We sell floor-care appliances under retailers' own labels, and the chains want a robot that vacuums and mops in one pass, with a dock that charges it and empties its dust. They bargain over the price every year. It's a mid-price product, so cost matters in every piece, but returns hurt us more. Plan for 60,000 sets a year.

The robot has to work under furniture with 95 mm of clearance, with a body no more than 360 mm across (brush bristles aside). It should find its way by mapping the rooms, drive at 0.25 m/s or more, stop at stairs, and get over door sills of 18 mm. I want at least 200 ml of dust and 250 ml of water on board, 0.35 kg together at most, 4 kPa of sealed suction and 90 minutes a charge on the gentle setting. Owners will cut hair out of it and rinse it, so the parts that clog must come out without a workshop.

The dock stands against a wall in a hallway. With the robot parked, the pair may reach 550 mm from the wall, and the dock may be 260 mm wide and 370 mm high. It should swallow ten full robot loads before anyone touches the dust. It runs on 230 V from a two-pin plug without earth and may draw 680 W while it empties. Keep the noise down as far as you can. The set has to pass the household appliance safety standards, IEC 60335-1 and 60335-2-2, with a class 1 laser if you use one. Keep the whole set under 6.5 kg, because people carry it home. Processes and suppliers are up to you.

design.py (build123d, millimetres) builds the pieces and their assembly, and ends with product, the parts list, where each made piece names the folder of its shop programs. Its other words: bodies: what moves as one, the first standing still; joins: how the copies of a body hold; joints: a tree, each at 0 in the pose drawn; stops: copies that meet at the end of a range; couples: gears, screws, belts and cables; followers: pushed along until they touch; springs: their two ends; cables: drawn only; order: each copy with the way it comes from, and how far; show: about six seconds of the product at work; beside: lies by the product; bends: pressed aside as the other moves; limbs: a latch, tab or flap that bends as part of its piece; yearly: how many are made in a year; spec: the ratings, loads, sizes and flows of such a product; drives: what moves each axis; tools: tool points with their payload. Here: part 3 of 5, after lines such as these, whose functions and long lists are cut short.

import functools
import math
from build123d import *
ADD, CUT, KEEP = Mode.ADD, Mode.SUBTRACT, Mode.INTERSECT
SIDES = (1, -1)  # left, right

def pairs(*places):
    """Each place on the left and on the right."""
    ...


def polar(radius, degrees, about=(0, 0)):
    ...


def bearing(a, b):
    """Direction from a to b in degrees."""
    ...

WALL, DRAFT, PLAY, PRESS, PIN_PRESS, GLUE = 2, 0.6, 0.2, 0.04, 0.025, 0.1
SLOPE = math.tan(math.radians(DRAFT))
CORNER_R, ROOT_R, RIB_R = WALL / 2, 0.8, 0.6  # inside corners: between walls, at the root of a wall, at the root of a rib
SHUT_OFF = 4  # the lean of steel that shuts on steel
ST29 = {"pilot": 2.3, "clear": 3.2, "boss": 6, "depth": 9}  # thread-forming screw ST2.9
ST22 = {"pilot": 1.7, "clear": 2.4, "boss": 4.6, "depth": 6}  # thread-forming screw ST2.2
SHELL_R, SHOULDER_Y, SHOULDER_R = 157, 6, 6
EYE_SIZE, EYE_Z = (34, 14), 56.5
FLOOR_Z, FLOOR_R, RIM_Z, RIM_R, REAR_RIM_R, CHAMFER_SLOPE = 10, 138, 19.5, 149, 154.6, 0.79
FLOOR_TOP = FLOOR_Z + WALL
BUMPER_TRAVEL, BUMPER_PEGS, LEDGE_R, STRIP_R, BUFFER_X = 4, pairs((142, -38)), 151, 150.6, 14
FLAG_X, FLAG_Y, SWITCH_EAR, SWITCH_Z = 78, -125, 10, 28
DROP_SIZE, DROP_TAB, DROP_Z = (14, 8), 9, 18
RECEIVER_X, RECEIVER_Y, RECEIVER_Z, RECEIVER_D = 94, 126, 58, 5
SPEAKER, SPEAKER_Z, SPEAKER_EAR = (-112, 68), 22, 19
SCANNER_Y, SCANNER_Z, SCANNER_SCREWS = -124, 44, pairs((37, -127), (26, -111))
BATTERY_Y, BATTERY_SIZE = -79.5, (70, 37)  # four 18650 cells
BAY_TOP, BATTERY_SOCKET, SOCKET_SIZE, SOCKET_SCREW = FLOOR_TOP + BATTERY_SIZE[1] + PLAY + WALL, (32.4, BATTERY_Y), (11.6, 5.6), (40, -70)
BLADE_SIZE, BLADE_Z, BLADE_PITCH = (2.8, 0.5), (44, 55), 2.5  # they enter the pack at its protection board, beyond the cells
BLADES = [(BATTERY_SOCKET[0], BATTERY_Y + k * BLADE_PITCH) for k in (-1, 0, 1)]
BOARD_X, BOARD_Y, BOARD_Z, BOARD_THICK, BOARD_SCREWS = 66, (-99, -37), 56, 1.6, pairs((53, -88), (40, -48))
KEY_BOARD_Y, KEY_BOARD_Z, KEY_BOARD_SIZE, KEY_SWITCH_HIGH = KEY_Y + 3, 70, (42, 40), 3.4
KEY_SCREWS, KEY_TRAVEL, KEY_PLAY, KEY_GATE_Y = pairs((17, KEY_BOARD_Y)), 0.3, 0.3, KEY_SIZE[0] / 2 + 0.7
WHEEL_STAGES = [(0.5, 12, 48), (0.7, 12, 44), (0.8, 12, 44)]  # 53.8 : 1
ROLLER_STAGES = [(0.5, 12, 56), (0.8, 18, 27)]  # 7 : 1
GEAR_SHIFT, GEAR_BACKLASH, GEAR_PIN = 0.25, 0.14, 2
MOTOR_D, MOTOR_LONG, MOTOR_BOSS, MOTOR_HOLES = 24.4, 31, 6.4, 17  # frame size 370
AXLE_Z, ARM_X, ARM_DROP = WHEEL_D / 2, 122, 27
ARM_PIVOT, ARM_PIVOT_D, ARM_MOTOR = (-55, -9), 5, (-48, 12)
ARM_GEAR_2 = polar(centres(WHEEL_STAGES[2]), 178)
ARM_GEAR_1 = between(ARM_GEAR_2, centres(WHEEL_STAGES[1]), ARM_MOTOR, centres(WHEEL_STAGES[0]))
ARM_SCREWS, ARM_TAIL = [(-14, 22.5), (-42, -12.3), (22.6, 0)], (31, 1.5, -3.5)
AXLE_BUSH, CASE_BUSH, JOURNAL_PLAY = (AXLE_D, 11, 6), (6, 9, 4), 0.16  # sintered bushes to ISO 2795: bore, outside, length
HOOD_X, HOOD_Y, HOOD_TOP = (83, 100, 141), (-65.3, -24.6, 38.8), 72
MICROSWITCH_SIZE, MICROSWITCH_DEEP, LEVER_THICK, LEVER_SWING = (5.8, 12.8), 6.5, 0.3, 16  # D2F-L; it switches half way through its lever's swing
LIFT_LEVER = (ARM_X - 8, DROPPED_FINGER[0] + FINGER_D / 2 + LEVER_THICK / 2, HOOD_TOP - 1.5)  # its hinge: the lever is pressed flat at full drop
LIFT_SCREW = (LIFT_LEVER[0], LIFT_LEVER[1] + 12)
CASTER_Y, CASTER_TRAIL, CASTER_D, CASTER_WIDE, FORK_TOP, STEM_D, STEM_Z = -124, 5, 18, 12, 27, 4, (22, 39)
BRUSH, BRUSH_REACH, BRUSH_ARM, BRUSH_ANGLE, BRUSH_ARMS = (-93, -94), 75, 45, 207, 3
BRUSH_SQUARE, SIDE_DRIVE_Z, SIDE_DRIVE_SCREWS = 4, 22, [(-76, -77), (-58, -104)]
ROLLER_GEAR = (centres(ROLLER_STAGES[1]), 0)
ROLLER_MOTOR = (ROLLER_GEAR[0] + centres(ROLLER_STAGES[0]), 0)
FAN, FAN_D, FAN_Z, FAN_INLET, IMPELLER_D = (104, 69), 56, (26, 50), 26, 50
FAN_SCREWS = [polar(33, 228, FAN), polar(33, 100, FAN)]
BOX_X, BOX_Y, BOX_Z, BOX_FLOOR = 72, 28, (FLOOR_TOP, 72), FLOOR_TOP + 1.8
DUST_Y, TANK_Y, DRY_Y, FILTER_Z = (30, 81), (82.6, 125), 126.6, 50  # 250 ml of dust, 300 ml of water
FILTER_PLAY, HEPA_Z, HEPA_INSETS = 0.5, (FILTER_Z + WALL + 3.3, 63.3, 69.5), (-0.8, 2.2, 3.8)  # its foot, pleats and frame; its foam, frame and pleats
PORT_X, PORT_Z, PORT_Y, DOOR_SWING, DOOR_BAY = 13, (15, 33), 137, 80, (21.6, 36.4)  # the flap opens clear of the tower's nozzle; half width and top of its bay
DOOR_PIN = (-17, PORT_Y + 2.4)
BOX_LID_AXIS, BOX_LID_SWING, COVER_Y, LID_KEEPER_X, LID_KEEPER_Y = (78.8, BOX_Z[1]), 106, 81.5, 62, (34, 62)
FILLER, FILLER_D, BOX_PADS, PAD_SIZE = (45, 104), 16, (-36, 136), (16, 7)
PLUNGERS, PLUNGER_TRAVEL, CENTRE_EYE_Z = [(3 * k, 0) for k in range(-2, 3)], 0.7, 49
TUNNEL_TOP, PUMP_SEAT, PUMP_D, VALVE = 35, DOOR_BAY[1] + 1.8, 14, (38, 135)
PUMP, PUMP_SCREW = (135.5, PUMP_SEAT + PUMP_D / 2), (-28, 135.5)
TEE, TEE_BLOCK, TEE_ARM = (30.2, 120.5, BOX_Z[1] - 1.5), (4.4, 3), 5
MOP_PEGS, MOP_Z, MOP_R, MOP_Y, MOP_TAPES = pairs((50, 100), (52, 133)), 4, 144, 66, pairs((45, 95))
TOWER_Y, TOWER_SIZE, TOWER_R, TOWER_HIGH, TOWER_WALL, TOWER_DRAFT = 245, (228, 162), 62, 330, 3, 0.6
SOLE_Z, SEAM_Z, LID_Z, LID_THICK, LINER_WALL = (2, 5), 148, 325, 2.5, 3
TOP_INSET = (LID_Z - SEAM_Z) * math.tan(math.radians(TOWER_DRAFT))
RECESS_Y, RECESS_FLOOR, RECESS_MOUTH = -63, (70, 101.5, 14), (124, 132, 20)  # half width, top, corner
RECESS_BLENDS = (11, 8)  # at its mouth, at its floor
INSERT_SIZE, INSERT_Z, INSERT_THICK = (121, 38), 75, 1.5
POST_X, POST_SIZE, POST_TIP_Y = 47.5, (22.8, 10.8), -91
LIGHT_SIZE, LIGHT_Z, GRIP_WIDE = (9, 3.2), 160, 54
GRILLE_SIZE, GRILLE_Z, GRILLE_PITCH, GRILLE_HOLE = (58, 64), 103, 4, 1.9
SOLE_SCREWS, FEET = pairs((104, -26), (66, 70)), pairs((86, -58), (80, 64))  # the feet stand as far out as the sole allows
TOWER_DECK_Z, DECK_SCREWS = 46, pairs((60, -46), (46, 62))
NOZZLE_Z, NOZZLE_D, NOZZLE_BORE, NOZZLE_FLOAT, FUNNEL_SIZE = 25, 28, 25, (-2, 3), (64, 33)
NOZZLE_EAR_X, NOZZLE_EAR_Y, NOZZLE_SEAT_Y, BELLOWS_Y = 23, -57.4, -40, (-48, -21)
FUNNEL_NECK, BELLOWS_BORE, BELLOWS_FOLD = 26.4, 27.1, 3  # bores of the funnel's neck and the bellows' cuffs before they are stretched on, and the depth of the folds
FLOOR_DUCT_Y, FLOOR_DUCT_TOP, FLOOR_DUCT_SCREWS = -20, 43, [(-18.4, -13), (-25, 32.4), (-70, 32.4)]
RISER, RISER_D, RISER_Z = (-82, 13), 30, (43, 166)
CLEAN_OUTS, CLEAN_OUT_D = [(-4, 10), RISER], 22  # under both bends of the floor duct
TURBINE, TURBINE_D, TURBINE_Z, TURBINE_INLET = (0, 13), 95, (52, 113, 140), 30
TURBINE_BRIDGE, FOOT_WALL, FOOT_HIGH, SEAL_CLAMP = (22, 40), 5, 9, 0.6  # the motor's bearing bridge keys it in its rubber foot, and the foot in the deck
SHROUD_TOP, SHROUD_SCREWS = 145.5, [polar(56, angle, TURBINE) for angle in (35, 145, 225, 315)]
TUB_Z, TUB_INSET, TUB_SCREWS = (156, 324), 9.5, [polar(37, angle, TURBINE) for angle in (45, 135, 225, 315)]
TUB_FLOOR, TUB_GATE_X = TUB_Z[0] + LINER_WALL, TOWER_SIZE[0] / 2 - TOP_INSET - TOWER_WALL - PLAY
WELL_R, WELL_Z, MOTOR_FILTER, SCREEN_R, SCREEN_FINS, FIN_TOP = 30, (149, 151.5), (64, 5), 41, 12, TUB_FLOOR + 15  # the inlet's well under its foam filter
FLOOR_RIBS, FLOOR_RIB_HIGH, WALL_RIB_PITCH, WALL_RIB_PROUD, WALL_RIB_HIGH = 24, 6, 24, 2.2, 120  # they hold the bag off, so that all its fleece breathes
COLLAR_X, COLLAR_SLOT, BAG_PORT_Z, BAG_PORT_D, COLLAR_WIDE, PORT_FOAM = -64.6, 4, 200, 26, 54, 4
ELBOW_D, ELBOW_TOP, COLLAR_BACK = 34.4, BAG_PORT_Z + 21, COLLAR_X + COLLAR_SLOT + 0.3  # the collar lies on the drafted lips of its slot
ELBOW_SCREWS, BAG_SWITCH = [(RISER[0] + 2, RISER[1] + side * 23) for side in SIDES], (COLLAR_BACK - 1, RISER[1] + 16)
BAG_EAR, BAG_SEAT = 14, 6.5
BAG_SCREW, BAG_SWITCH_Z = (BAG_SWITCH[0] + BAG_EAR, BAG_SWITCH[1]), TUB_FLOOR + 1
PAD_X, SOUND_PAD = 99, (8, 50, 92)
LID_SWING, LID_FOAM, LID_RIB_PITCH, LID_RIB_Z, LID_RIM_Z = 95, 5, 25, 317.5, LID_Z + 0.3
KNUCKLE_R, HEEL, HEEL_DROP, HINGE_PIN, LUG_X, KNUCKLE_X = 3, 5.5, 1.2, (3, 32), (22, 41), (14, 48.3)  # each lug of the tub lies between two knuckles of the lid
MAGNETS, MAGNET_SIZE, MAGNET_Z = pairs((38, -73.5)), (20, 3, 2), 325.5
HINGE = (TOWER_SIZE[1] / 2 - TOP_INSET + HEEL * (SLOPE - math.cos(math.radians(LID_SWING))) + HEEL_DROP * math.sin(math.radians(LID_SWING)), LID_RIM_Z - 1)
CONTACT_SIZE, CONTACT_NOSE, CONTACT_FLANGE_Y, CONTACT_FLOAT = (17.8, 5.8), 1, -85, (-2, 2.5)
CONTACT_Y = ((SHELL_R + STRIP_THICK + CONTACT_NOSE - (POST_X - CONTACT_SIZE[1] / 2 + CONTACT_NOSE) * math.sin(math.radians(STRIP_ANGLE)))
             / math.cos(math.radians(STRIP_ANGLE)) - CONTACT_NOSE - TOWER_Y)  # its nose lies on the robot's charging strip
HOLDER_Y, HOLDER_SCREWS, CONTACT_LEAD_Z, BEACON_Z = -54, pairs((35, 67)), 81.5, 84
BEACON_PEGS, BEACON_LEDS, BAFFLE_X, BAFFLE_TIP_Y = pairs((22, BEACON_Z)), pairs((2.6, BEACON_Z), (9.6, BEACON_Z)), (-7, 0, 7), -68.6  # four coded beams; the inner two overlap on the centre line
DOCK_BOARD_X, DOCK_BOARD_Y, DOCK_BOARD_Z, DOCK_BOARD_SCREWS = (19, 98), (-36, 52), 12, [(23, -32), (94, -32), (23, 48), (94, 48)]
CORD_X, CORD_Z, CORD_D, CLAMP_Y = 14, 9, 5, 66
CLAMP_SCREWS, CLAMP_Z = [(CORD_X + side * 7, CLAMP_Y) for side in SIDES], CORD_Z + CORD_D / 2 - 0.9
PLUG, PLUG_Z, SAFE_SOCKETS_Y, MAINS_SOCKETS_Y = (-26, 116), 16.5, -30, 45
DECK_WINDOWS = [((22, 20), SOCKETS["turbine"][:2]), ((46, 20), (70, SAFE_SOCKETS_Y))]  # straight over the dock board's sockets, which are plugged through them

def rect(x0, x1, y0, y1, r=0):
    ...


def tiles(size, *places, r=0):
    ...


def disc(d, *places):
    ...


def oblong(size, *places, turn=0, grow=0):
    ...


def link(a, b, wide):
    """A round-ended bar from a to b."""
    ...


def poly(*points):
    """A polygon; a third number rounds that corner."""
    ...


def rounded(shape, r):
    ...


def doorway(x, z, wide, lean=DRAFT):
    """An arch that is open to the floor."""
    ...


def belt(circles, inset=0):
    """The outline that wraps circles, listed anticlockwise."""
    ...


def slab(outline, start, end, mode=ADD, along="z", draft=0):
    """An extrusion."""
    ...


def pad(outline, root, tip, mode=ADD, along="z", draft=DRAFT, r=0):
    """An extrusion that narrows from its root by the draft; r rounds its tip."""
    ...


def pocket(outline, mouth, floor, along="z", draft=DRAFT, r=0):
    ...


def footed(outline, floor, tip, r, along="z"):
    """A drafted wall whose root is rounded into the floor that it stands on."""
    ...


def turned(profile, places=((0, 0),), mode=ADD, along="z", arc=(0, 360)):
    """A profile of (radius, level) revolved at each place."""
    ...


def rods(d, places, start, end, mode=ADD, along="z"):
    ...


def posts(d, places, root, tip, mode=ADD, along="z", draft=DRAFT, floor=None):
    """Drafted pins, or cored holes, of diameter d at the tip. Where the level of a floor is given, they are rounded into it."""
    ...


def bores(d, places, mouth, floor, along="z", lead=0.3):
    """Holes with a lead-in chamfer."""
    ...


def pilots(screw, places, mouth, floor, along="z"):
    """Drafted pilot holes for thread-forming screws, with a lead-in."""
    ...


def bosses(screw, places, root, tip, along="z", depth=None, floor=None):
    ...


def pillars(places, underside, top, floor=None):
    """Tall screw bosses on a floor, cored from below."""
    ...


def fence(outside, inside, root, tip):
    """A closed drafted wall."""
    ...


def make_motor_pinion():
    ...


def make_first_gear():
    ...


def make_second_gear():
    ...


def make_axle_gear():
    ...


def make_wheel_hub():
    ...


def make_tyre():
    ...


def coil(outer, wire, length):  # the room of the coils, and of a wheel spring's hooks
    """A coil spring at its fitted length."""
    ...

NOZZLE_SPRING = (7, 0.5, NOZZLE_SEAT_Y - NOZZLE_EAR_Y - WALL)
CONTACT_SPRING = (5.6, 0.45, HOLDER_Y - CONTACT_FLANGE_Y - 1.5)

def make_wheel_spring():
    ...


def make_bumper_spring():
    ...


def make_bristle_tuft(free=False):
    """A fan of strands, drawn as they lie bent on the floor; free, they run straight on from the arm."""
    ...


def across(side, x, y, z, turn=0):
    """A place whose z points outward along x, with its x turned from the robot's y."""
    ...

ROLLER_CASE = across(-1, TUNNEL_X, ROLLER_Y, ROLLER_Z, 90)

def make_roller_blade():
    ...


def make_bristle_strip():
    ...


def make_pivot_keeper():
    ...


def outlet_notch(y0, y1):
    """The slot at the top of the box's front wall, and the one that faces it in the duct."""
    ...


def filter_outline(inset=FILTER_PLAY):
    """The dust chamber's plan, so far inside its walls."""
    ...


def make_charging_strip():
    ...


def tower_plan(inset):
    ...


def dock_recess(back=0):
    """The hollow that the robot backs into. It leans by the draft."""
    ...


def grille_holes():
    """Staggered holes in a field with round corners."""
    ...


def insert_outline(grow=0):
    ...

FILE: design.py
def lower_body(inset):
    """The tower below its seam, with the recess blended in."""
    with BuildPart() as body:
        pad(tower_plan(inset), SEAM_Z, SOLE_Z[1], draft=TOWER_DRAFT)
        add(dock_recess(inset), mode=CUT)
        fillet([edge for edge in body.edges(Select.NEW) if edge.center().Z > SOLE_Z[1] + 1], RECESS_BLENDS[0] - inset)
        fillet([edge for edge in body.edges() if abs(edge.center().Y - RECESS_Y - inset) < 1 and edge.center().Z > SOLE_Z[1] + 1 and abs(edge.center().X) < RECESS_FLOOR[0] + 1],
               RECESS_BLENDS[1] + inset)
    return body.part


def make_lower_shell():
    foot = SOLE_Z[1]
    with BuildPart() as shell:
        add(lower_body(0))
        add(lower_body(TOWER_WALL), mode=CUT)
        fence(tower_plan(TOWER_WALL / 2 + 0.1), tower_plan(TOWER_WALL - 0.1), SEAM_Z, SEAM_Z + 2.2)
        slab(insert_outline(0.15), RECESS_Y - 2, RECESS_Y + INSERT_THICK, CUT, "y")
        slab(insert_outline(-3), RECESS_Y, RECESS_Y + 6, CUT, "y")
        slab(doorway(0, NOZZLE_Z, NOZZLE_D + 0.5), RECESS_Y - 3, RECESS_Y + 6, CUT, "y")
        slab(doorway(CORD_X, CORD_Z, 8, SHUT_OFF), 70, 90, CUT, "y")
        for x, y in SOLE_SCREWS:
            corner = (math.copysign(TOWER_SIZE[0] / 2 - TOWER_R, x), math.copysign(TOWER_SIZE[1] / 2 - TOWER_R, y))
            pad(link((x, y), polar(TOWER_R - 3.4, bearing(corner, (x, y)), corner), 1.8), foot, foot + 9)
        posts(ST29["boss"], SOLE_SCREWS, foot, foot + 10)
        pilots(ST29, SOLE_SCREWS, foot, foot + 8.5)
        rods(GRILLE_HOLE, grille_holes(), 105, 120, CUT, "x")
        rods(GRILLE_HOLE, grille_holes(), -105, -120, CUT, "x")
    return shell.part


def make_tower_shell():
    front, ledge = TOP_INSET - TOWER_SIZE[1] / 2, TUB_Z[1] - TOWER_WALL
    with BuildPart() as shell:
        pad(tower_plan(0), SEAM_Z, LID_Z, draft=TOWER_DRAFT)
        chamfer(shell.edges().group_by(Axis.Z)[0], 0.3)
        pocket(tower_plan(TOWER_WALL), SEAM_Z, ledge - TOWER_WALL, draft=TOWER_DRAFT)
        pocket(tower_plan(TOWER_WALL / 2), SEAM_Z, SEAM_Z + 2.4)
        pocket(tower_plan(TOP_INSET + TOWER_WALL), LID_Z, ledge)
        slab(tower_plan(TUB_INSET - 0.3), ledge - TOWER_WALL, ledge, CUT)
        slab(poly((front - 0.3, LID_Z - 5), (front + 1.7, LID_Z + 0.1), (front - 2, LID_Z + 0.1)), -GRIP_WIDE / 2, GRIP_WIDE / 2, CUT, "x")
        slab(oblong(LIGHT_SIZE, (0, LIGHT_Z), turn=90), -85, -75, CUT, "y")
        pocket(tiles((KNUCKLE_X[1] - KNUCKLE_X[0] + 0.8, 12), *pairs((sum(KNUCKLE_X) / 2, HINGE[0]))), LID_Z, ledge)
        pocket(tiles((WALL, 10), (TUB_GATE_X, 0)), LID_Z, ledge)  # room for the stub of the tub's gate
    return shell.part


def make_tower_lid():
    (y, z), under, inside = HINGE, TOWER_HIGH - LID_THICK, TUB_INSET + 5
    knuckle = disc(2 * KNUCKLE_R, HINGE) + poly((y + HEEL, z - HEEL_DROP), (y + HEEL, z + 1.2), (y - 2.2, under + 1.6), (y - 8.2, under + 0.5), (y - 8.2, under - 0.6),
                                                (y - KNUCKLE_R, z + 0.2), (y, z - HEEL_DROP))
    with BuildPart() as lid:
        pad(tower_plan(TOP_INSET), LID_RIM_Z, TOWER_HIGH)
        fillet(lid.edges().group_by(Axis.Z)[-1], 0.7)
        slab(tower_plan(TOP_INSET + WALL), LID_RIM_Z, under, CUT)
        slab(tower_plan(inside) - tower_plan(inside + 1.5), LID_RIM_Z, under)
        for k in range(4):  # ribs that bear the suction
            x = LID_RIB_PITCH * (k + 0.5)
            half = TOWER_SIZE[1] / 2 - TOWER_R + math.sqrt((TOWER_R - inside - 1.1) ** 2 - max(x - TOWER_SIZE[0] / 2 + TOWER_R, 0) ** 2)
            pad(oblong((2 * half + 1.5, 1.5), *pairs((x, 0)), turn=90), under, LID_RIB_Z)
        slab(tiles((1.4, MAGNET_SIZE[1]), *((x + side * (MAGNET_SIZE[0] / 2 + 0.8), y) for x, y in MAGNETS for side in SIDES)), under - 1, under)
        for side in SIDES:  # knuckles whose heel stops on the back wall
            slab(rect(y - 6, y, z, under), side * (LUG_X[0] - 0.3), side * (LUG_X[1] + 0.3), CUT, "x")
            for x0, x1 in ((KNUCKLE_X[0], LUG_X[0] - 0.3), (LUG_X[1] + 0.3, KNUCKLE_X[1])):
                slab(knuckle, side * x0, side * x1, along="x")
            bores(HINGE_PIN[0] - PIN_PRESS, [HINGE], side * KNUCKLE_X[1], side * (KNUCKLE_X[1] - HINGE_PIN[1] - 0.5), "x")
    return lid.part


def lid_seal_outline():
    return tower_plan(TUB_INSET - PLAY) - tower_plan(TUB_INSET - PLAY + LID_FOAM)


def make_lid_seal():
    with BuildPart() as seal:
        slab(lid_seal_outline(), 0, LID_FOAM)
    return seal.part


def make_dock_insert():
    back, step = RECESS_Y + INSERT_THICK, CONTACT_FLANGE_Y + CONTACT_FLOAT[0]
    posts_at, bow_axis, bow_r = pairs((POST_X, INSERT_Z)), [(0, RECESS_Y + 98)], 106
    window = lambda wall: rect(wall - 41, 41 - wall, INSERT_Z + 2 + wall, INSERT_Z + 17.5 - wall, 2)
    with BuildPart() as bow:  # the beacon's window
        footed(window(0), RECESS_Y, RECESS_Y - 10, RIB_R, "y")
        rods(2 * bow_r, bow_axis, 60, 100, KEEP)
    with BuildPart() as hollow:
        pad(window(INSERT_THICK), back + WALL, RECESS_Y - 10, along="y")
        rods(2 * (bow_r - INSERT_THICK), bow_axis, 60, 100, KEEP)
        fillet(hollow.edges(Select.NEW), ROOT_R)
    with BuildPart() as insert:
        slab(insert_outline(), RECESS_Y, back, along="y")
        add(bow.part)
        add(hollow.part, mode=CUT)
        footed(oblong(POST_SIZE, *posts_at[:1], turn=90), RECESS_Y, POST_TIP_Y, RIB_R, "y")
        footed(oblong(POST_SIZE, *posts_at[1:], turn=90), RECESS_Y, POST_TIP_Y, RIB_R, "y")
        pocket(oblong(POST_SIZE, *posts_at, turn=90, grow=-1.3), back, step, "y")
        pocket(oblong(CONTACT_SIZE, *posts_at, turn=90, grow=0.25), step, POST_TIP_Y, "y")
        bosses(ST22, HOLDER_SCREWS, back - 0.5, HOLDER_Y, "y")
        pad(tiles((12.5, 24.5), *posts_at, r=2.2) - tiles((10, 22), *posts_at, r=1), back - 0.5, HOLDER_Y, along="y")  # ribs brace the posts on the holder
        fillet(insert.edges(Select.NEW), RIB_R)
    return insert.part


def make_dock_contact():
    back = CONTACT_FLANGE_Y + 1.5
    with BuildPart() as contact:
        pad(oblong(CONTACT_SIZE, turn=90, grow=0.1), CONTACT_FLANGE_Y, CONTACT_Y, along="y")
        fillet(contact.edges().group_by(Axis.Y)[0], CONTACT_NOSE)
        slab(oblong(CONTACT_SIZE, turn=90, grow=0.7), CONTACT_FLANGE_Y, back, along="y")
        posts(3, [(0, 0)], back, HOLDER_Y - CONTACT_FLOAT[1], along="y")
        posts(3, [(0, 5.4), (0, -5.4)], back, CONTACT_Y + 1.5, CUT, "y")
    return contact.part

def make_contact_holder():
    with BuildPart() as holder:
        slab(rect(-POST_X - 6, POST_X + 6, INSERT_Z - 12, INSERT_Z + 13, 4), HOLDER_Y, HOLDER_Y + WALL, along="y")
        rods(2.5 - GLUE, BEACON_PEGS, HOLDER_Y + WALL, HOLDER_Y + WALL + 2.8, along="y")
        pad(tiles((1.4, 8.6), *((x, BEACON_Z - 0.4) for x in BAFFLE_X)), HOLDER_Y, BAFFLE_TIP_Y, along="y")
        rods(ST22["clear"], HOLDER_SCREWS, HOLDER_Y, HOLDER_Y + WALL, CUT, "y")
        rods(3.2, pairs((POST_X, CONTACT_LEAD_Z)) + BEACON_LEDS, HOLDER_Y, HOLDER_Y + WALL, CUT, "y")
    return holder.part


def make_contact_spring():
    return coil(*CONTACT_SPRING)


LIGHT_Y = -TOWER_SIZE[1] / 2 + TOWER_WALL + 0.2


def make_light_pipe():
    with BuildPart() as pipe:
        slab(oblong(LIGHT_SIZE, turn=90, grow=-GLUE / 2), -TOWER_SIZE[1] / 2, LIGHT_Y, along="y")
        slab(oblong(LIGHT_SIZE, turn=90, grow=1.2), LIGHT_Y, LIGHT_Y + 1.2, along="y")
        posts(5.2, [(0, 0)], LIGHT_Y + 1, LIGHT_Y + 4, along="y")
        bores(3, [(0, 0)], LIGHT_Y + 4, LIGHT_Y + 0.5, "y", 0.2)
    return pipe.part


# Tower: inside

def floor_duct_plan(inset):
    half, (x, y) = 16 - inset, RISER
    with BuildSketch() as plan:
        add(poly((half, FLOOR_DUCT_Y + inset), (half, y + half + 1), (x - half - 1, y + half + 1), (x - half - 1, y - half - 1), (-half, y - half - 1), (-half, FLOOR_DUCT_Y + inset)))
        for chosen, r in ((lambda v: v.X < x, 16 - inset), (lambda v: v.X > 0 and v.Y > y, 28 - inset), (lambda v: abs(v.X + half) < 0.1 and abs(v.Y - y + half + 1) < 0.1, 3 + inset)):
            fillet(plan.vertices().filter_by(chosen), r)
        if inset:
            fillet(plan.vertices().group_by(Axis.Y)[0], 1.3)
    return plan.sketch


def make_sole():
    under, top = SOLE_Z
    with BuildPart() as sole:
        slab(tower_plan(1.8), under, top)
        slab(poly((-130, -84), (-RECESS_FLOOR[0], RECESS_Y + 1), (RECESS_FLOOR[0], RECESS_Y + 1), (130, -84)), under, top, CUT)
        slab(floor_duct_plan(WALL + 0.1) - floor_duct_plan(WALL + 1.4), top, top + 1.5)
        for y in (RECESS_Y + 2, BELLOWS_Y[0] - 3.4):  # saddles of the nozzle
            pad(rect(-13, 13, y - 0.9, y + 0.9), top - 1, NOZZLE_Z - 7)
        rods(NOZZLE_D + 0.3, [(0, NOZZLE_Z)], -70, -45, CUT, "y")
        for side in SIDES:
            x = side * NOZZLE_EAR_X
            pad(rect(x - 5, x + 5, NOZZLE_SEAT_Y - 0.2, NOZZLE_SEAT_Y + 2.2), top - 1, NOZZLE_Z + 5)
        pillars(DECK_SCREWS, under, TOWER_DECK_Z)
        bosses(ST29, DOCK_BOARD_SCREWS, top - 1, DOCK_BOARD_Z, depth=8.7)
        bosses(ST29, CLAMP_SCREWS, top - 1, CLAMP_Z, depth=7.4)
        slab(tiles((9, 1.6), (CORD_X, CLAMP_Y)), top, CORD_Z - CORD_D / 2)
        rods(ST29["clear"], SOLE_SCREWS + FLOOR_DUCT_SCREWS, under, top, CUT)
        rods(6.4, SOLE_SCREWS + FLOOR_DUCT_SCREWS, under, under + 0.9, CUT)
        bores(CLEAN_OUT_D, CLEAN_OUTS, under, top, lead=0.5)
    return sole.part


def make_duct_plug():
    """It is pulled out by its tab to clear a clog; the suction draws its flange tight."""
    r, (under, top) = CLEAN_OUT_D / 2, SOLE_Z
    with BuildPart() as plug:
        turned([(0, under - 1.4), (r + 3, under - 1.4), (r + 3, under), (r + 0.3, under), (r + 0.3, top), (r - 0.6, top + 1), (r - 2, top + 1), (r - 2.2, under + 1), (0, under + 1)])
        slab(oblong((14, 9), (0, -r - 3), turn=90), under - 1.4, under - 0.4)
    return plug.part


def make_cord_clamp():
    with BuildPart() as clamp:
        slab(oblong((21, 7)), 0, TOWER_WALL)
        rods(ST29["clear"], [(x - CORD_X, 0) for x, _ in CLAMP_SCREWS], 0, TOWER_WALL, CUT)
    return clamp.part


def floor_duct_inlet():
    with BuildPart() as inlet:
        posts(NOZZLE_BORE - 0.2, [(0, NOZZLE_Z)], BELLOWS_Y[1] - 6, FLOOR_DUCT_Y + 4, along="y")
    return inlet.part


def make_floor_duct():
    foot = SOLE_Z[1]
    with BuildPart() as duct:
        pad(floor_duct_plan(0), foot, FLOOR_DUCT_TOP)
        posts(ST29["boss"], FLOOR_DUCT_SCREWS, foot, foot + 10)
        posts(NOZZLE_D, [(0, NOZZLE_Z)], FLOOR_DUCT_Y + 1, BELLOWS_Y[1] - 6, along="y")
        posts(RISER_D + 3, [RISER], FLOOR_DUCT_TOP - 1, FLOOR_DUCT_TOP + 7)
        pocket(floor_duct_plan(WALL), foot, FLOOR_DUCT_TOP - WALL, r=ROOT_R)
        add(floor_duct_inlet(), mode=CUT)
        posts(RISER_D + GLUE, [RISER], FLOOR_DUCT_TOP + 7, FLOOR_DUCT_TOP, CUT)
        rods(RISER_D - 3, [RISER], FLOOR_DUCT_TOP - WALL, FLOOR_DUCT_TOP, CUT)
        pilots(ST29, FLOOR_DUCT_SCREWS, foot, foot + 10)
    return duct.part


NOZZLE_FRONT = RECESS_Y - 7.5


def make_nozzle_pipe():
    back, tail, centre = NOZZLE_EAR_Y + WALL, BELLOWS_Y[0] + 6, [(0, 0)]
    with BuildPart() as pipe:
        posts(NOZZLE_D - 0.2, centre, NOZZLE_EAR_Y, NOZZLE_FRONT, along="y")
        posts(NOZZLE_D - 0.2, centre, NOZZLE_EAR_Y, tail, along="y")
        slab(oblong((2 * NOZZLE_EAR_X + 11, 11)), NOZZLE_EAR_Y, back, along="y")
        posts(3.6, pairs((NOZZLE_EAR_X, 0)), back, NOZZLE_SEAT_Y - NOZZLE_FLOAT[1], along="y")
        posts(NOZZLE_BORE - 1, centre, NOZZLE_FRONT, tail, CUT, "y", 1)
    return pipe.part


def make_funnel():
    """Its neck is stretched onto the pipe up to a shoulder"""
    mouth_y, rise, neck = SHELL_R - TOWER_Y - 4.5, 3.3, NOZZLE_FRONT + 4.5
    with BuildPart() as funnel:
        for wall, d, mode in ((0, NOZZLE_D + 3, ADD), (1.7, NOZZLE_BORE, CUT)):
            with BuildSketch(Plane.XZ.offset(-mouth_y)):
                add(tiles((FUNNEL_SIZE[0] - 2 * wall, FUNNEL_SIZE[1] - 2 * wall), (0, rise), r=11 - wall))
            with BuildSketch(Plane.XZ.offset(-NOZZLE_FRONT)):
                add(tiles((d, d), r=d / 2 - 0.1))
            loft(ruled=True, mode=mode)
            slab(tiles((d, d), r=d / 2 - 0.1), NOZZLE_FRONT, neck, mode, "y")
        rods(FUNNEL_NECK, [(0, 0)], NOZZLE_FRONT, neck, CUT, "y")
        rods(2 * SHELL_R - 2.2, [(0, -TOWER_Y)], -30, 30, CUT)
    return funnel.part


def bellows_core(wall=0):
    (front, back), cuff, folds, r = BELLOWS_Y, 6, 3, BELLOWS_BORE / 2 + wall
    pitch = (back - front - 2 * cuff) / folds
    with BuildPart() as core:
        turned([(0, front), (r, front), *((r + BELLOWS_FOLD * (k % 2), front + cuff + pitch * k / 2) for k in range(2 * folds + 1)), (r, back), (0, back)], along="y")
    return core.part


def make_bellows():
    with BuildPart() as bellows:
        add(bellows_core(1.1))
        add(bellows_core(), mode=CUT)
    return bellows.part


def make_nozzle_spring():
    return coil(*NOZZLE_SPRING)


def make_riser():
    with BuildPart() as riser:
        slab(disc(RISER_D) - disc(RISER_D - 3), 0, RISER_Z[1] - RISER_Z[0])
    return riser.part


def bridge_outline(grow=0, at=(0, 0)):
    return tiles([size + 2 * grow for size in TURBINE_BRIDGE], at, r=4 + grow)


def make_fan_deck():
    top = TOWER_DECK_Z + TOWER_WALL
    with BuildPart() as deck:
        slab(tower_plan(TOWER_WALL + 1.4) & rect(-200, 200, RECESS_Y + 5, 200), TOWER_DECK_Z, top)
        fence(bridge_outline(FOOT_WALL + 2.1, TURBINE), bridge_outline(FOOT_WALL + 0.1, TURBINE), top, top + FOOT_HIGH - 2)
        for side in SIDES:
            pad(tiles((1.8, 46), (side * (PAD_X - 0.7), 0), (side * (PAD_X + SOUND_PAD[0] + 0.5), 0)) - rect(-103, -90, -10, 40), top - 1, top + 12)
        rods(RISER_D + 4, [RISER], TOWER_DECK_Z, top, CUT)
        rods(ST29["clear"], DECK_SCREWS + SHROUD_SCREWS, TOWER_DECK_Z, top, CUT)
        slab(Sketch() + [tiles(size, at, r=3) for size, at in DECK_WINDOWS], TOWER_DECK_Z, top, CUT)
    return deck.part


def make_fan_foot():
    floor = TOWER_DECK_Z + TOWER_WALL
    with BuildPart() as foot:
        pad(bridge_outline(FOOT_WALL + PLAY), floor, floor + FOOT_HIGH, draft=1)
        pocket(bridge_outline(-PLAY), floor + FOOT_HIGH, TURBINE_Z[0], draft=1)
        rods(12, [(0, 0)], floor, TURBINE_Z[0], CUT)
    return foot.part


def make_fan_seal():
    """Drawn free: the shroud clamps it onto the motor."""
    r, top, neck, roof, end = TURBINE_D / 2, TURBINE_Z[2], TURBINE_INLET / 2 + 1, SHROUD_TOP - WALL + SEAL_CLAMP, WELL_Z[0] + 1.2
    with BuildPart() as seal:
        turned([(r, top - 12), (r + 2.8, top - 12), (r + 2.7, roof), (neck + 3, roof), (neck + 2.6, end), (neck, end), (neck, top), (r, top)])
    return seal.part


def shroud_outlets():
    with BuildPart() as outlets:
        pad(tiles((40, 37), *pairs((50, TURBINE[1]))), TOWER_DECK_Z + TOWER_WALL, 92, draft=SHUT_OFF)
    return outlets.part


def make_fan_shroud():
    floor, d = TOWER_DECK_Z + TOWER_WALL, TURBINE_D + 5.4
    with BuildPart() as shroud:
        posts(d + 2 * LINER_WALL, [TURBINE], floor, SHROUD_TOP)
        posts(ST29["boss"], SHROUD_SCREWS, floor, floor + 10)
        posts(d, [TURBINE], floor, SHROUD_TOP - WALL, CUT)
        add(shroud_outlets(), mode=CUT)
        rods(TURBINE_INLET + 8.2, [TURBINE], SHROUD_TOP - WALL, SHROUD_TOP, CUT)
        pilots(ST29, SHROUD_SCREWS, floor, floor + 10)
        bosses(ST29, TUB_SCREWS, SHROUD_TOP - 1, TUB_Z[0], depth=10)
        bosses(ST22, [BAG_SCREW], SHROUD_TOP - 1, BAG_SWITCH_Z - BAG_SEAT - WALL)
    return shroud.part


def sound_pad_outline():
    return tiles(SOUND_PAD[1:], r=3)


def make_sound_pad():
    with BuildPart() as sound_pad:
        slab(sound_pad_outline(), 0, SOUND_PAD[0])
    return sound_pad.part


def spokes(count, inner, outer, wide, about=(0, 0)):
    return Sketch() + [Pos(*about) * Rot(0, 0, 360 / count * k) * rect(inner, outer, -wide / 2, wide / 2) for k in range(count)]


def make_bag_tub():
    (under, top), (y, z), inside = TUB_Z, HINGE, TUB_INSET + LINER_WALL
    lug = disc(2 * KNUCKLE_R, HINGE) + poly((y, z - KNUCKLE_R), (y, z + 2.2), (y - 5.2, z + 2), (y - 8.8, top), (y - 8.8, z - KNUCKLE_R))
    corner, r = [size / 2 - TOWER_R for size in TOWER_SIZE], TOWER_R - inside - 2
    quarter = [((WALL_RIB_PITCH * (k + 0.5), corner[1] + r), 90) for k in range(2)] + [(polar(r, angle, corner), angle) for angle in (15, 45, 75)] + [((corner[0] + r, corner[1] / 2), 0)]
    stations = [(side * x, way * y, side * way * turn) for (x, y), turn in quarter for side in SIDES for way in SIDES]
    with BuildPart() as ribs:
        pad(Sketch() + [Pos(*at) * Rot(0, 0, turn) * tiles((9, 4)) for *at, turn in stations if at[0] > COLLAR_X or at[1] < -30], TUB_FLOOR - 1, TUB_FLOOR + WALL_RIB_HIGH)
        pad(tower_plan(TUB_INSET + 1), top, under, KEEP)
        pocket(tower_plan(inside + WALL_RIB_PROUD), top, under)
    with BuildPart() as tub:
        pad(tower_plan(TUB_INSET), top, under)
        slab(tower_plan(TOP_INSET + TOWER_WALL + PLAY), top - TOWER_WALL, top)
        pocket(tower_plan(inside), top, TUB_FLOOR, r=LINER_WALL / 2)
        rods(ELBOW_D + 0.4, [RISER], TUB_FLOOR, TUB_FLOOR + LINER_WALL, CUT)  # the elbow's seat
        add(ribs.part)
        pad(spokes(FLOOR_RIBS, SCREEN_R + 2, 110, 1.8, TURBINE) & tower_plan(20) & rect(COLLAR_BACK + 7, 200, -200, 200), TUB_FLOOR, TUB_FLOOR + FLOOR_RIB_HIGH)
        turned([(0, WELL_Z[0]), (WELL_R + 2.2, WELL_Z[0]), (WELL_R + 2.5, under), (0, under)], [TURBINE])
        posts(2 * WELL_R, [TURBINE], TUB_FLOOR, WELL_Z[1], CUT)
        pad(spokes(8, TURBINE_INLET / 2 + 2, WELL_R + 1, 1.6, TURBINE), WELL_Z[1], TUB_FLOOR)
        for side in SIDES:
            slab(lug, side * LUG_X[0], side * LUG_X[1], along="x")
        rods(HINGE_PIN[0] + PLAY, [HINGE], -50, 50, CUT, "x")
        posts(ST29["boss"], ELBOW_SCREWS, under + 1, under - 8)
        pilots(ST29, ELBOW_SCREWS, TUB_FLOOR, under - 6.5)
        rods(ST29["clear"], TUB_SCREWS, under, TUB_FLOOR, CUT)
        rods(TURBINE_INLET + 2, [TURBINE], *WELL_Z, CUT)
        bores(RISER_D + 2 * PLAY, [RISER], under, TUB_FLOOR, lead=0.6)
        pocket(tiles([size + 1.4 for size in MICROSWITCH_SIZE], BAG_SWITCH), under, TUB_FLOOR, draft=10)
        slab(tiles([size + GLUE for size in MAGNET_SIZE[:2]], *MAGNETS), MAGNET_Z - MAGNET_SIZE[2], top, CUT)
    return tub.part


def motor_filter_outline():
    return disc(MOTOR_FILTER[0])


def make_motor_filter():
    with BuildPart() as foam:
        slab(motor_filter_outline(), 0, MOTOR_FILTER[1])
    return foam.part


def make_fan_screen():
    """A cage over the motor's filter. The bag lies on its fins, and the air passes between them from all round."""
    floor, r = TUB_FLOOR, MOTOR_FILTER[0] / 2
    roof = floor + MOTOR_FILTER[1]
    with BuildPart() as fins:
        pad(spokes(SCREEN_FINS, 4, SCREEN_R + 1, 1.6), floor, FIN_TOP)
        turned([(0, roof + 1), (r + 1, roof + 1), (r + 1, floor + 1), (SCREEN_R - 0.2, floor + 1), (SCREEN_R - 0.4, FIN_TOP - 5), (r - 1, FIN_TOP), (0, FIN_TOP)], mode=KEEP)
    with BuildPart() as screen:
        turned([(0, roof), (r, roof), (r + 0.1, floor), (SCREEN_R, floor), (SCREEN_R, floor + WALL), (r + 1.9, floor + WALL), (r + 1.8, roof + WALL), (0, roof + WALL)])
        slab(disc(2 * r - 3) - disc(40) + (disc(36) - disc(14)) - spokes(SCREEN_FINS, 0, r, 2), roof, roof + WALL, CUT)
        add(fins.part)
        rods(ST29["clear"], [(x - TURBINE[0], y - TURBINE[1]) for x, y in TUB_SCREWS], floor, floor + WALL, CUT)
    return screen.part


def make_bag_elbow():
    floor, top, (x, y) = TUB_FLOOR, ELBOW_TOP, RISER
    column = lambda wall: disc(ELBOW_D - 2 * wall, RISER) + rect(x, COLLAR_X - wall, y - ELBOW_D / 2 + wall, y + ELBOW_D / 2 - wall)
    with BuildSketch() as passage:
        add(column(WALL))
        fillet(passage.vertices().group_by(Axis.X)[-1], WALL)
    with BuildPart() as elbow:
        slab(link(*ELBOW_SCREWS, 9), floor, floor + WALL)
        pad(column(0), floor, top)
        pad(rect(COLLAR_X - 2.8, COLLAR_X + COLLAR_SLOT + 3, y - COLLAR_WIDE / 2 - 3, y + COLLAR_WIDE / 2 + 3), floor, top)
        fillet(elbow.edges(Select.NEW).filter_by(lambda edge: floor + 1 < edge.center().Z < top - 1), CORNER_R)
        lean = SLOPE * (top - floor)
        pocket(rect(COLLAR_X - lean, COLLAR_X + COLLAR_SLOT + lean, y - COLLAR_WIDE / 2 - 0.2 - lean, y + COLLAR_WIDE / 2 + 0.2 + lean, 1.1), top, floor)
        pocket(rect(COLLAR_X + 0.5, COLLAR_X + COLLAR_SLOT + 7, y - COLLAR_WIDE / 2 + 3, y + COLLAR_WIDE / 2 - 3), top, floor)
        pocket(passage.sketch, floor, top - WALL, r=CORNER_R)
        rods(BAG_PORT_D, [(y, BAG_PORT_Z)], COLLAR_X - 6, COLLAR_X + 1, CUT, "x")
        rods(ST29["clear"], ELBOW_SCREWS, floor, floor + WALL, CUT)
    return elbow.part


def port_gasket_outline():
    return disc(RISER_D + 9) - disc(RISER_D - 3)


def make_port_gasket():
    with BuildPart() as gasket:
        slab(port_gasket_outline(), 0, PORT_FOAM)
    return gasket.part


# Bought parts, to their outside sizes
# Pins and motor shafts that are pressed into plastics are knurled there, but drawn plain

def make_screw(d, length, head, high, tip, point):
    with BuildPart() as screw:
        turned([(0, -length), (tip / 2, -length), (d / 2, point - length), (d / 2, 0), (head / 2, 0), (head / 2, 0.55 * high), (head / 3, high), (0, high)])
        slab(tiles((0.55 * head, 0.14 * head)) + tiles((0.14 * head, 0.55 * head)), high / 2, high, CUT)
    return screw.part


def make_pin(d, length):
    with BuildPart() as pin:
        turned([(0, 0), (0.4 * d, 0), (d / 2, 0.1 * d), (d / 2, length - 0.1 * d), (0.4 * d, length), (0, length)])
    return pin.part


def make_ring(inside, outside, high):
    with BuildPart() as ring:
        slab(disc(outside) - disc(inside), 0, high)
    return ring.part


def make_stem_ring():
    """A split ring. At a firm pull from below, its ramp closes it and it slips through the stem's bore."""
    with BuildPart() as ring:
        turned([(1.7, 0), (2.05, 0), (2.4, 0.5), (2.4, 0.6), (2.2, 0.8), (1.7, 0.8)])
        slab(rect(0, 4, -1.1, 1.1), -0.1, 1, CUT)
    return ring.part


def make_foot():
    with BuildPart() as foot:
        turned([(0, 0), (6, 0), (5.05, -2), (0, -2)])
    return foot.part


MOTOR_TAPS = [(0, side * MOTOR_HOLES / 2) for side in SIDES]


def make_motor(encoder):
    with BuildPart() as motor:
        turned([(0, 1.8), (MOTOR_BOSS / 2, 1.8), (MOTOR_BOSS / 2, 0), (MOTOR_D / 2 - 0.8, 0), (MOTOR_D / 2, -0.8), (MOTOR_D / 2, -MOTOR_LONG), (0, -MOTOR_LONG)])
        if encoder:
            slab(disc(22), -MOTOR_LONG - 1.6, -MOTOR_LONG)
        else:
            slab(tiles((0.5, 2.4), *pairs((9, 0))), -MOTOR_LONG - 3, -MOTOR_LONG)
        rods(3, MOTOR_TAPS, -4.5, 0, CUT)
        rods(2.1, [(0, 0)], -40, 2, CUT)
    return motor.part


def make_motor_rotor(encoder):
    with BuildPart() as rotor:
        rods(2, [(0, 0)], -MOTOR_LONG - 2, 7)
        if encoder:
            rods(14, [(0, 0)], -MOTOR_LONG - 4.2, -MOTOR_LONG - 1.8)
    return rotor.part


def ears(places, toward, z, screw):
    slab(Sketch() + [link(at, toward, screw["boss"] + 1) for at in places], z, z + WALL)
    rods(screw["clear"], places, z, z + WALL, CUT)


def make_side_drive():
    motor, top = (BRUSH[0] + 21, BRUSH[1]), SIDE_DRIVE_Z + 9
    with BuildPart() as drive:
        ears(SIDE_DRIVE_SCREWS, motor, SIDE_DRIVE_Z, ST29)
        slab(belt([(BRUSH, 10), (motor, 13)]), SIDE_DRIVE_Z, top)
        rods(MOTOR_D, [motor], top, top + 20)
        rods(6.1, [BRUSH], SIDE_DRIVE_Z, top - 2, CUT)
    return drive.part


def make_side_drive_shaft():
    with BuildPart() as shaft:
        rods(6, [(0, 0)], 17, SIDE_DRIVE_Z + 7)
        slab(tiles((BRUSH_SQUARE, BRUSH_SQUARE)), 11, 17)
        rods(ST22["pilot"], [(0, 0)], 11, 17, CUT)
    return shaft.part


def impeller(d, z0, z1, blades):
    rods(d, [(0, 0)], z0, z0 + 1.2)
    slab(Sketch() + [Rot(0, 0, 360 / blades * k) * link((0.2 * d, 0), polar(0.48 * d, 35), 1) for k in range(blades)], z0, z1)
    turned([(0, z0), (0.12 * d, z0), (0.05 * d, z1), (0, z1)])


def make_fan():
    (x, y), (under, top) = FAN, FAN_Z
    with BuildPart() as fan:
        ears(FAN_SCREWS, FAN, under, ST29)
        slab(disc(FAN_D, FAN) + rect(x, x + 34, y - 22, y - 4), under, top)
        rods(28, [FAN], under - 7, under)
        slab(disc(FAN_D - 3, FAN) + rect(x, x + 35, y - 20.5, y - 5.5), under + 1.5, top - 1.5, CUT)
        rods(FAN_INLET, [FAN], top - 2, top, CUT)
        rods(3.1, [FAN], under - 5, under + 2, CUT)
    return fan.part


def make_fan_rotor():
    with BuildPart() as rotor:
        impeller(IMPELLER_D, FAN_Z[0] + 2.5, FAN_Z[1] - 4, 9)
        rods(3, [(0, 0)], FAN_Z[0] - 5, FAN_Z[0] + 3)
    return rotor.part


def make_turbine():
    foot, case, top = TURBINE_Z
    r = TURBINE_D / 2
    with BuildPart() as turbine:
        slab(bridge_outline(), foot, foot + 8)
        turned([(0, foot + 8), (30, foot + 8), (32, foot + 12), (32, case - 6), (r - 4, case), (r, case), (r, top), (0, top)])
        turned([(0, case + 8), (r - 1.5, case + 8), (r - 1.5, top - 1.5), (TURBINE_INLET / 2, top - 1.5), (TURBINE_INLET / 2, top), (0, top)], mode=CUT)
        rods(9, [polar(39, 45 * k) for k in range(8)], case - 8, case + 8, CUT)
        slab(tiles((12, 14), (0, 36), (0, -36)), foot + 14, foot + 26)  # brush holders
        rods(8.1, [(0, 0)], foot + 3, case + 8, CUT)
    return turbine.part


def make_turbine_rotor():
    with BuildPart() as rotor:
        impeller(84, TURBINE_Z[1] + 12, TURBINE_Z[2] - 4, 9)
        rods(8, [(0, 0)], TURBINE_Z[0] + 3, TURBINE_Z[1] + 13)
    return rotor.part


def make_scanner():
    centre, top = (0, SCANNER_Y), 68
    with BuildPart() as scanner:
        slab(disc(2 * 150.5) & rect(-33, 33, -160, SCANNER_Y - 4), SCANNER_Z, SCANNER_Z + WALL)  # an apron keeps stray light out
        ears(SCANNER_SCREWS, centre, SCANNER_Z, ST29)
        rods(44, [centre], SCANNER_Z, top)
        rods(41, [centre], SCANNER_Z + 5, top - 1.5, CUT)
        slab(rect(-30, 30, -160, SCANNER_Y - 3), EYE_Z - 6.5, EYE_Z + 7, CUT)
        rods(6.1, [centre], SCANNER_Z + 1.5, SCANNER_Z + 5, CUT)
    return scanner.part


def make_scanner_head():
    with BuildPart() as head:
        rods(6, [(0, 0)], SCANNER_Z + 1.5, SCANNER_Z + 6)
        rods(36, [(0, 0)], SCANNER_Z + 5.5, EYE_Z + 8.5)
        rods(7, pairs((7, EYE_Z)), -20, -13, CUT, "y")
    return head.part


def make_battery():
    long, wide = BATTERY_SIZE
    with BuildPart() as battery:
        slab(tiles((wide, wide), (BATTERY_Y, FLOOR_TOP + wide / 2), r=9), -long / 2, long / 2, along="x")
        slab(tiles(BLADE_SIZE, *BLADES), BLADE_Z[0] - 0.5, BAY_TOP, CUT)
    return battery.part


def make_battery_socket():
    with BuildPart() as housing:
        ears([SOCKET_SCREW], BLADES[2], BAY_TOP, ST22)
        slab(oblong(SOCKET_SIZE, BATTERY_SOCKET, turn=90), BAY_TOP - WALL, BAY_TOP + WALL)
        slab(tiles(BLADE_SIZE, *BLADES), *BLADE_Z, CUT)
    return housing.part


def make_block(size, z0, z1):
    with BuildPart() as block:
        slab(tiles(size), z0, z1)
    return block.part


def make_drop_sensor():
    with BuildPart() as sensor:
        ears([(0, DROP_TAB)], (0, 3), DROP_Z, ST22)
        slab(tiles(DROP_SIZE, r=1), FLOOR_Z + 0.5, DROP_Z + 3)
        rods(4, pairs((3.2, 0)), FLOOR_Z, FLOOR_Z + 2, CUT)
    return sensor.part


def make_bumper_switch():
    """A slotted light barrier with its ear behind."""
    with BuildPart() as switch:
        slab(rect(-4.5, 4.5, -1.5, 7) - rect(-1.6, 1.6, -2, BUMPER_TRAVEL + 0.6), SWITCH_Z, SWITCH_Z + 7)
        ears([(0, SWITCH_EAR)], (0, 8), SWITCH_Z, ST22)
    return switch.part


def make_wall_sensor():
    with BuildPart() as sensor:
        ears([(0, 0)], (-6, 0), 0, ST29)
        slab(rect(-11, -4.5, -4, 5), 0, 12)
        rods(3.2, [(-1.5, 7), (2.5, 7)], -11, -10, CUT, "x")
    return sensor.part


def make_dock_receiver():
    with BuildPart() as receiver:
        rods(RECEIVER_D - GLUE, [(0, 0)], RECEIVER_Y - 6, RECEIVER_Y, along="y")
        slab(tiles((6, 7)), RECEIVER_Y - 11, RECEIVER_Y - 6, along="y")
    return receiver.part


def make_speaker():
    with BuildPart() as speaker:
        ears([(0, SPEAKER_EAR), (0, -SPEAKER_EAR)], (0, 0), 0, ST22)
        turned([(0, -4), (7, -4), (7, 0), (15, 0), (15, 4), (13.5, 4), (4, 2.4), (0, 3)])
    return speaker.part


def make_lift_switch():
    """It stands on end, the hinge of its lever at the origin."""
    (wide, long), bracket = MICROSWITCH_SIZE, HOOD_TOP - LIFT_LEVER[2]
    with BuildPart() as switch:
        ears([(0, LIFT_SCREW[1] - LIFT_LEVER[1])], (0, 4), bracket, ST22)
        slab(rect(-wide / 2, wide / 2, 0.5, 0.5 + MICROSWITCH_DEEP), bracket - long, bracket)
        for side in SIDES:
            slab(rect(-1.2, 1, -1.2, bracket), side * 1.6, side * wide / 2, along="x")
        rods(0.9, [(0, 0)], -wide / 2, wide / 2, CUT, "x")
    return switch.part


def make_lift_lever():
    with BuildPart() as lever:
        slab(link((0, 0), polar(MICROSWITCH_SIZE[1], -90 - LEVER_SWING), LEVER_THICK), -1.5, 1.5, along="x")
        rods(0.8, [(0, 0)], -2.8, 2.8, along="x")
    return lever.part


def make_bag_switch():
    with BuildPart() as switch:
        ears([(-BAG_EAR, 0)], (0, 0), BAG_SEAT, ST22)
        slab(tiles(MICROSWITCH_SIZE), 0.6, MICROSWITCH_DEEP + 0.6)
        slab(tiles((3, 11)), 0, 0.6)  # its lever, drawn pressed flat by the bag's collar; free, it stands 3.5 further out
    return switch.part


def make_key_switch():
    with BuildPart() as switch:
        slab(tiles((6, 6)), 0, KEY_SWITCH_HIGH - 1)
        rods(3.1, [(0, 0)], 1, KEY_SWITCH_HIGH, CUT)
    return switch.part


def make_key_plunger():
    with BuildPart() as plunger:
        rods(3, [(0, 0)], 1 + KEY_TRAVEL, KEY_SWITCH_HIGH)
    return plunger.part


def make_contact_block(pins):
    """Five ways between box and robot: pads, or spring pins that press on them. They meet at level 0."""
    with BuildPart() as block:
        slab(tiles([size - GLUE for size in PAD_SIZE]), *((1, 4.9) if pins else (-5, 0)))
        if pins:
            rods(1.7, PLUNGERS, 1, 3 + PLUNGER_TRAVEL, CUT)
    return block.part


def make_plunger():
    with BuildPart() as plunger:
        turned([(0, 0), (0.2, 0), (0.8, 0.8), (0.8, 3), (0, 3)])
    return plunger.part


def make_pump():
    with BuildPart() as pump:
        ears([PUMP_SCREW], (-19, PUMP[0]), PUMP_SEAT, ST22)
        rods(PUMP_D, [PUMP], -21, 17, along="x")
        rods(2.4, [(PUMP[0], PUMP[1] + side * 3.5) for side in SIDES], 17, 21, along="x")
    return pump.part


def make_water_valve():
    z = BOX_Z[0] + 7
    with BuildPart() as valve:
        turned([(0.7, MOP_Z + 4), (2 - GLUE / 2, MOP_Z + 4), (2 - GLUE / 2, z), (4, z), (4, z + 6), (1.2, z + 6), (1.2, z + 9), (0.7, z + 9)])
    return valve.part


def make_filter_mesh():
    with BuildPart() as mesh:
        slab(filter_outline(), 0, 0.3)
    return mesh.part


def make_hepa_filter():
    foot, pleats, top = HEPA_Z
    with BuildPart() as hepa:
        slab(filter_outline(HEPA_INSETS[1]), foot, top)
        slab(filter_outline(HEPA_INSETS[2]), pleats, top, CUT)
        slab(tiles((2, 42), *pairs(*((2 + 4 * k, sum(DUST_Y) / 2) for k in range(16)))), foot + 2, pleats, CUT)
        add(outlet_notch(BOX_Y, DUST_Y[0] + 5), mode=CUT)
    return hepa.part


def make_hepa_seal():
    """The filter's foam rim, drawn free: the box's walls, its lid and the lid's hinge roll squeeze it by 30 per cent."""
    foam, frame, pleats = (filter_outline(inset) for inset in HEPA_INSETS)
    with BuildPart() as seal:
        slab(foam - frame, HEPA_Z[0] + 1, HEPA_Z[2])
        slab(foam - pleats, HEPA_Z[2], BOX_Z[1] + 1)
        slab(rect(-BOX_X, BOX_X, BOX_LID_AXIS[0] - WALL, DUST_Y[1] + 1), BOX_Z[1] - 1.1, BOX_Z[1] + 1, CUT)
        add(outlet_notch(BOX_Y, DUST_Y[0] + 5), mode=CUT)
    return seal.part


def make_pickup_tee():
    x, y, z = TEE
    with BuildPart() as tee:
        slab(tiles(TEE_BLOCK, (x, z)), TANK_Y[1], DRY_Y, along="y")
        rods(2.2, [(x, z)], y, DRY_Y + 3.4, along="y")
        rods(2.6, [(y, z)], x - TEE_ARM, x + TEE_ARM, along="x")
        rods(1.2, [(x, z)], y, DRY_Y + 3.4, CUT, "y")
        rods(1.4, [(y, z)], x - TEE_ARM, x + TEE_ARM, CUT, "x")
    return tee.part


def make_hook_tape():
    with BuildPart() as tape:
        slab(tiles((70, 25), r=3), 0, 1)
    return tape.part


FLAP_SPRING_Z, FLAP_SPRING_WIRE = (22, 28), 0.35
FLAP_SPRING_TIPS = [(DOOR_PIN[0] - 3.9, PORT_Y + FLAP_SPRING_WIRE / 2, FLAP_SPRING_Z[0] + 0.2), (DOOR_PIN[0] + 9, DOOR_PIN[1] + FLAP_SPRING_WIRE / 2, FLAP_SPRING_Z[1] - 0.2)]


def make_flap_spring():
    with BuildPart() as spring:
        slab(disc(3.1, DOOR_PIN) - disc(3.1 - 2 * FLAP_SPRING_WIRE, DOOR_PIN), *FLAP_SPRING_Z)
        for (x, y, z), angle in zip(FLAP_SPRING_TIPS, (280, 80)):
            slab(link(polar(1.38, angle, DOOR_PIN), (x, y), FLAP_SPRING_WIRE), z - 0.17, z + 0.17)
    return spring.part


def make_beacon():
    with BuildPart() as beacon:
        slab(tiles((52, 8), (0, BEACON_Z)) - disc(2.5, *BEACON_PEGS), HOLDER_Y + WALL, HOLDER_Y + WALL + BOARD_THICK, along="y")
        rods(3, BEACON_LEDS, HOLDER_Y - 3, HOLDER_Y + WALL, along="y")
    return beacon.part


def make_lamp():
    with BuildPart() as lamp:
        turned([(0, LIGHT_Y + 0.7), (1, LIGHT_Y + 0.7), (1.45, LIGHT_Y + 1.6), (1.45, LIGHT_Y + 4), (1.9, LIGHT_Y + 4), (1.9, LIGHT_Y + 6), (0, LIGHT_Y + 6)], along="y")
    return lamp.part

def make_dust_bag():
    """Drawn filled out: it lies on the tub's ribs, and over the fins of the screen."""
    under, top, y, back, fleece = TUB_FLOOR + FLOOR_RIB_HIGH, LID_RIB_Z - 1, RISER[1], COLLAR_BACK, 0.6
    edge = [(COLLAR_WIDE / 2 - 5, BAG_SWITCH_Z), (COLLAR_WIDE / 2 - 5, BAG_PORT_Z - 18), (COLLAR_WIDE / 2, BAG_PORT_Z - 6), (COLLAR_WIDE / 2, BAG_PORT_Z + 45)]

    def filled(inset):
        with BuildPart(mode=Mode.PRIVATE) as body:
            pad(tower_plan(TUB_INSET + LINER_WALL + WALL_RIB_PROUD + 0.3 + inset), top - inset, under + inset)
            slab(rect(-150, back + 4 + inset, y - COLLAR_WIDE / 2 - 8 - inset, 100, 6 + inset), under, top, CUT)
            turned([(0, under), (SCREEN_R + 7 + inset, under), (SCREEN_R + 7 + inset, under + inset), (SCREEN_R - 7, FIN_TOP + inset), (0, FIN_TOP + inset)], [TURBINE], CUT)
        return body.part

    with BuildPart() as bag:
        add(filled(0))
        slab(rounded(poly(*((y + side * half, z) for side in SIDES for half, z in edge[::side])), 2), back - 2, back, along="x")
        rods(BAG_PORT_D + 8, [(y, BAG_PORT_Z)], back - 1, back + 4.3, along="x")
        add(filled(fleece), mode=CUT)
        rods(BAG_PORT_D, [(y, BAG_PORT_Z)], back - 3, back + 6, CUT, "x")
    return bag.part


def make_cord_grommet():
    wall = TOWER_SIZE[1] / 2 - (SEAM_Z - CORD_Z) * math.tan(math.radians(TOWER_DRAFT))
    with BuildPart() as grommet:
        turned([(2.5, wall - 4.7), (5.5, wall - 4.7), (5.5, wall - TOWER_WALL - 0.1), (4, wall - TOWER_WALL - 0.1), (4, wall + 0.1), (5.5, wall + 0.1), (5.5, wall + 2), (3.4, wall + 3), (3.2, wall + 9), (2.5, wall + 9)],
               [(CORD_X, CORD_Z)], along="y")
        slab(rect(0, 30, 60, 100), 0, SOLE_Z[1], CUT)
    return grommet.part


def make_mains_plug():
    """CEE 7/17; it lies on a flat, pins toward -x."""
    with BuildPart() as plug:
        turned([(0, -20), (18.25, -20), (18.25, -2), (12, 0), (5, 18), (0, 18)], [(0, PLUG_Z)], along="x")
        slab(rect(-30, 30, -30, 30), 0, 2 * PLUG_Z, KEEP)
        rods(4.8, pairs((9.5, PLUG_Z)), -39, -20, along="x")
    return plug.part


# Places

HOME, TOWER = Location(), Location((0, TOWER_Y, 0))
FLIP = Rot(180, 0, 0)
FORWARD, REARWARD = Rot(90, 0, 0), Rot(-90, 0, 0)  # z toward -y, z toward +y
ON_ARM = [(side, at) for side in SIDES for at in ARM_SCREWS]


def from_above(places, z, frame=HOME):
    return [frame * Pos(x, y, z) for x, y in places]


def from_below(places, z, frame=HOME):
    return [place * FLIP for place in from_above(places, z, frame)]


def in_arm(side, at=(0, 0), level=0, turn=0):
    return across(side, ARM_X + level, at[0], AXLE_Z + at[1], turn)


def in_case(at=(0, 0), level=0, turn=0):
    return ROLLER_CASE * Pos(*at, level) * Rot(0, 0, turn)


def meshed(wheel_at, wheel_turn, pinion_at, stage):
    """The turn at which a pinion's teeth lie in its wheel's gaps."""
    line = bearing(wheel_at, pinion_at)
    return line + 180 + 180 / stage[1] + (line - wheel_turn) * stage[2] / stage[1]


GEAR_2_TURN = meshed((0, 0), 0, ARM_GEAR_2, WHEEL_STAGES[2])
GEAR_1_TURN = meshed(ARM_GEAR_2, GEAR_2_TURN, ARM_GEAR_1, WHEEL_STAGES[1])
PINION_TURN = meshed(ARM_GEAR_1, GEAR_1_TURN, ARM_MOTOR, WHEEL_STAGES[0])
ROLLER_GEAR_TURN = meshed((0, 0), 0, ROLLER_GEAR, ROLLER_STAGES[1])
ROLLER_PINION_TURN = meshed(ROLLER_GEAR, ROLLER_GEAR_TURN, ROLLER_MOTOR, ROLLER_STAGES[0])

if __name__ == "__main__":
    screw, long_screw = make_screw(2.9, 9.5, 5.5, 2.4, 0.6, 2.3), make_screw(2.9, 13, 5.5, 2.4, 0.6, 2.3)
    small_screw, motor_screw = make_screw(2.2, 6.5, 4.2, 1.8, 0.4, 1.75), make_screw(3, 5, 5.6, 2.4, 2.3, 0.36)
    gear_pin, pivot_pin, lid_pin, hinge_pin = make_pin(GEAR_PIN, 14), make_pin(ARM_PIVOT_D, 60), make_pin(1.5, 8), make_pin(*HINGE_PIN)
    motor, rotor, pinion = make_motor(True), make_motor_rotor(True), make_motor_pinion()
    first_gear, second_gear, axle_gear = make_first_gear(), make_second_gear(), make_axle_gear()
    axle_bush, case_bush, key_plunger, plunger = make_ring(*AXLE_BUSH), make_ring(*CASE_BUSH), make_key_plunger(), make_plunger()
    hub, tyre, wheel_spring, lift_switch, lift_lever = make_wheel_hub(), make_tyre(), make_wheel_spring(), make_lift_switch(), make_lift_lever()
    blade, bristles, keeper, tuft = make_roller_blade(), make_bristle_strip(), make_pivot_keeper(), make_bristle_tuft()
    drop_sensor, bumper_switch, bumper_spring, receiver = make_drop_sensor(), make_bumper_switch(), make_bumper_spring(), make_dock_receiver()
    key_switch, strip, tape, foot, sound_pad = make_key_switch(), make_charging_strip(), make_hook_tape(), make_foot(), make_sound_pad()
    contact, contact_spring, nozzle_spring, port_gasket = make_dock_contact(), make_contact_spring(), make_nozzle_spring(), make_port_gasket()
    cross_pin, magnet, socket_blade = make_pin(GEAR_PIN, 18), make_block(MAGNET_SIZE[:2], 0, MAGNET_SIZE[2]), make_block(BLADE_SIZE, *BLADE_Z)
    brush_place, caster_place = Pos(*BRUSH) * Rot(0, 0, BRUSH_ANGLE), Pos(0, CASTER_Y, 0)
    nozzle_place, turbine_place, duct_plug = TOWER * Pos(0, 0, NOZZLE_Z), TOWER * Pos(*TURBINE), make_duct_plug()
    assembly = Compound(children=[
        TOWER * make_sole(),  # Sole-1
        *[place * foot for place in from_above(FEET, SOLE_Z[0], TOWER)],  # Foot
        *[place * duct_plug for place in from_above(CLEAN_OUTS, 0, TOWER)],  # Duct plug
        TOWER * make_floor_duct(),  # Floor duct-1
        *[place * screw for place in from_below(FLOOR_DUCT_SCREWS, SOLE_Z[0] + 0.9, TOWER)],  # Floor duct screw
        nozzle_place * make_bellows(),  # Bellows-1
        nozzle_place * make_nozzle_pipe(),  # Nozzle pipe-1
        nozzle_place * make_funnel(),  # Funnel-1
        *[nozzle_place * Pos(side * NOZZLE_EAR_X, NOZZLE_EAR_Y + WALL, 0) * REARWARD * nozzle_spring for side in SIDES],  # Nozzle spring
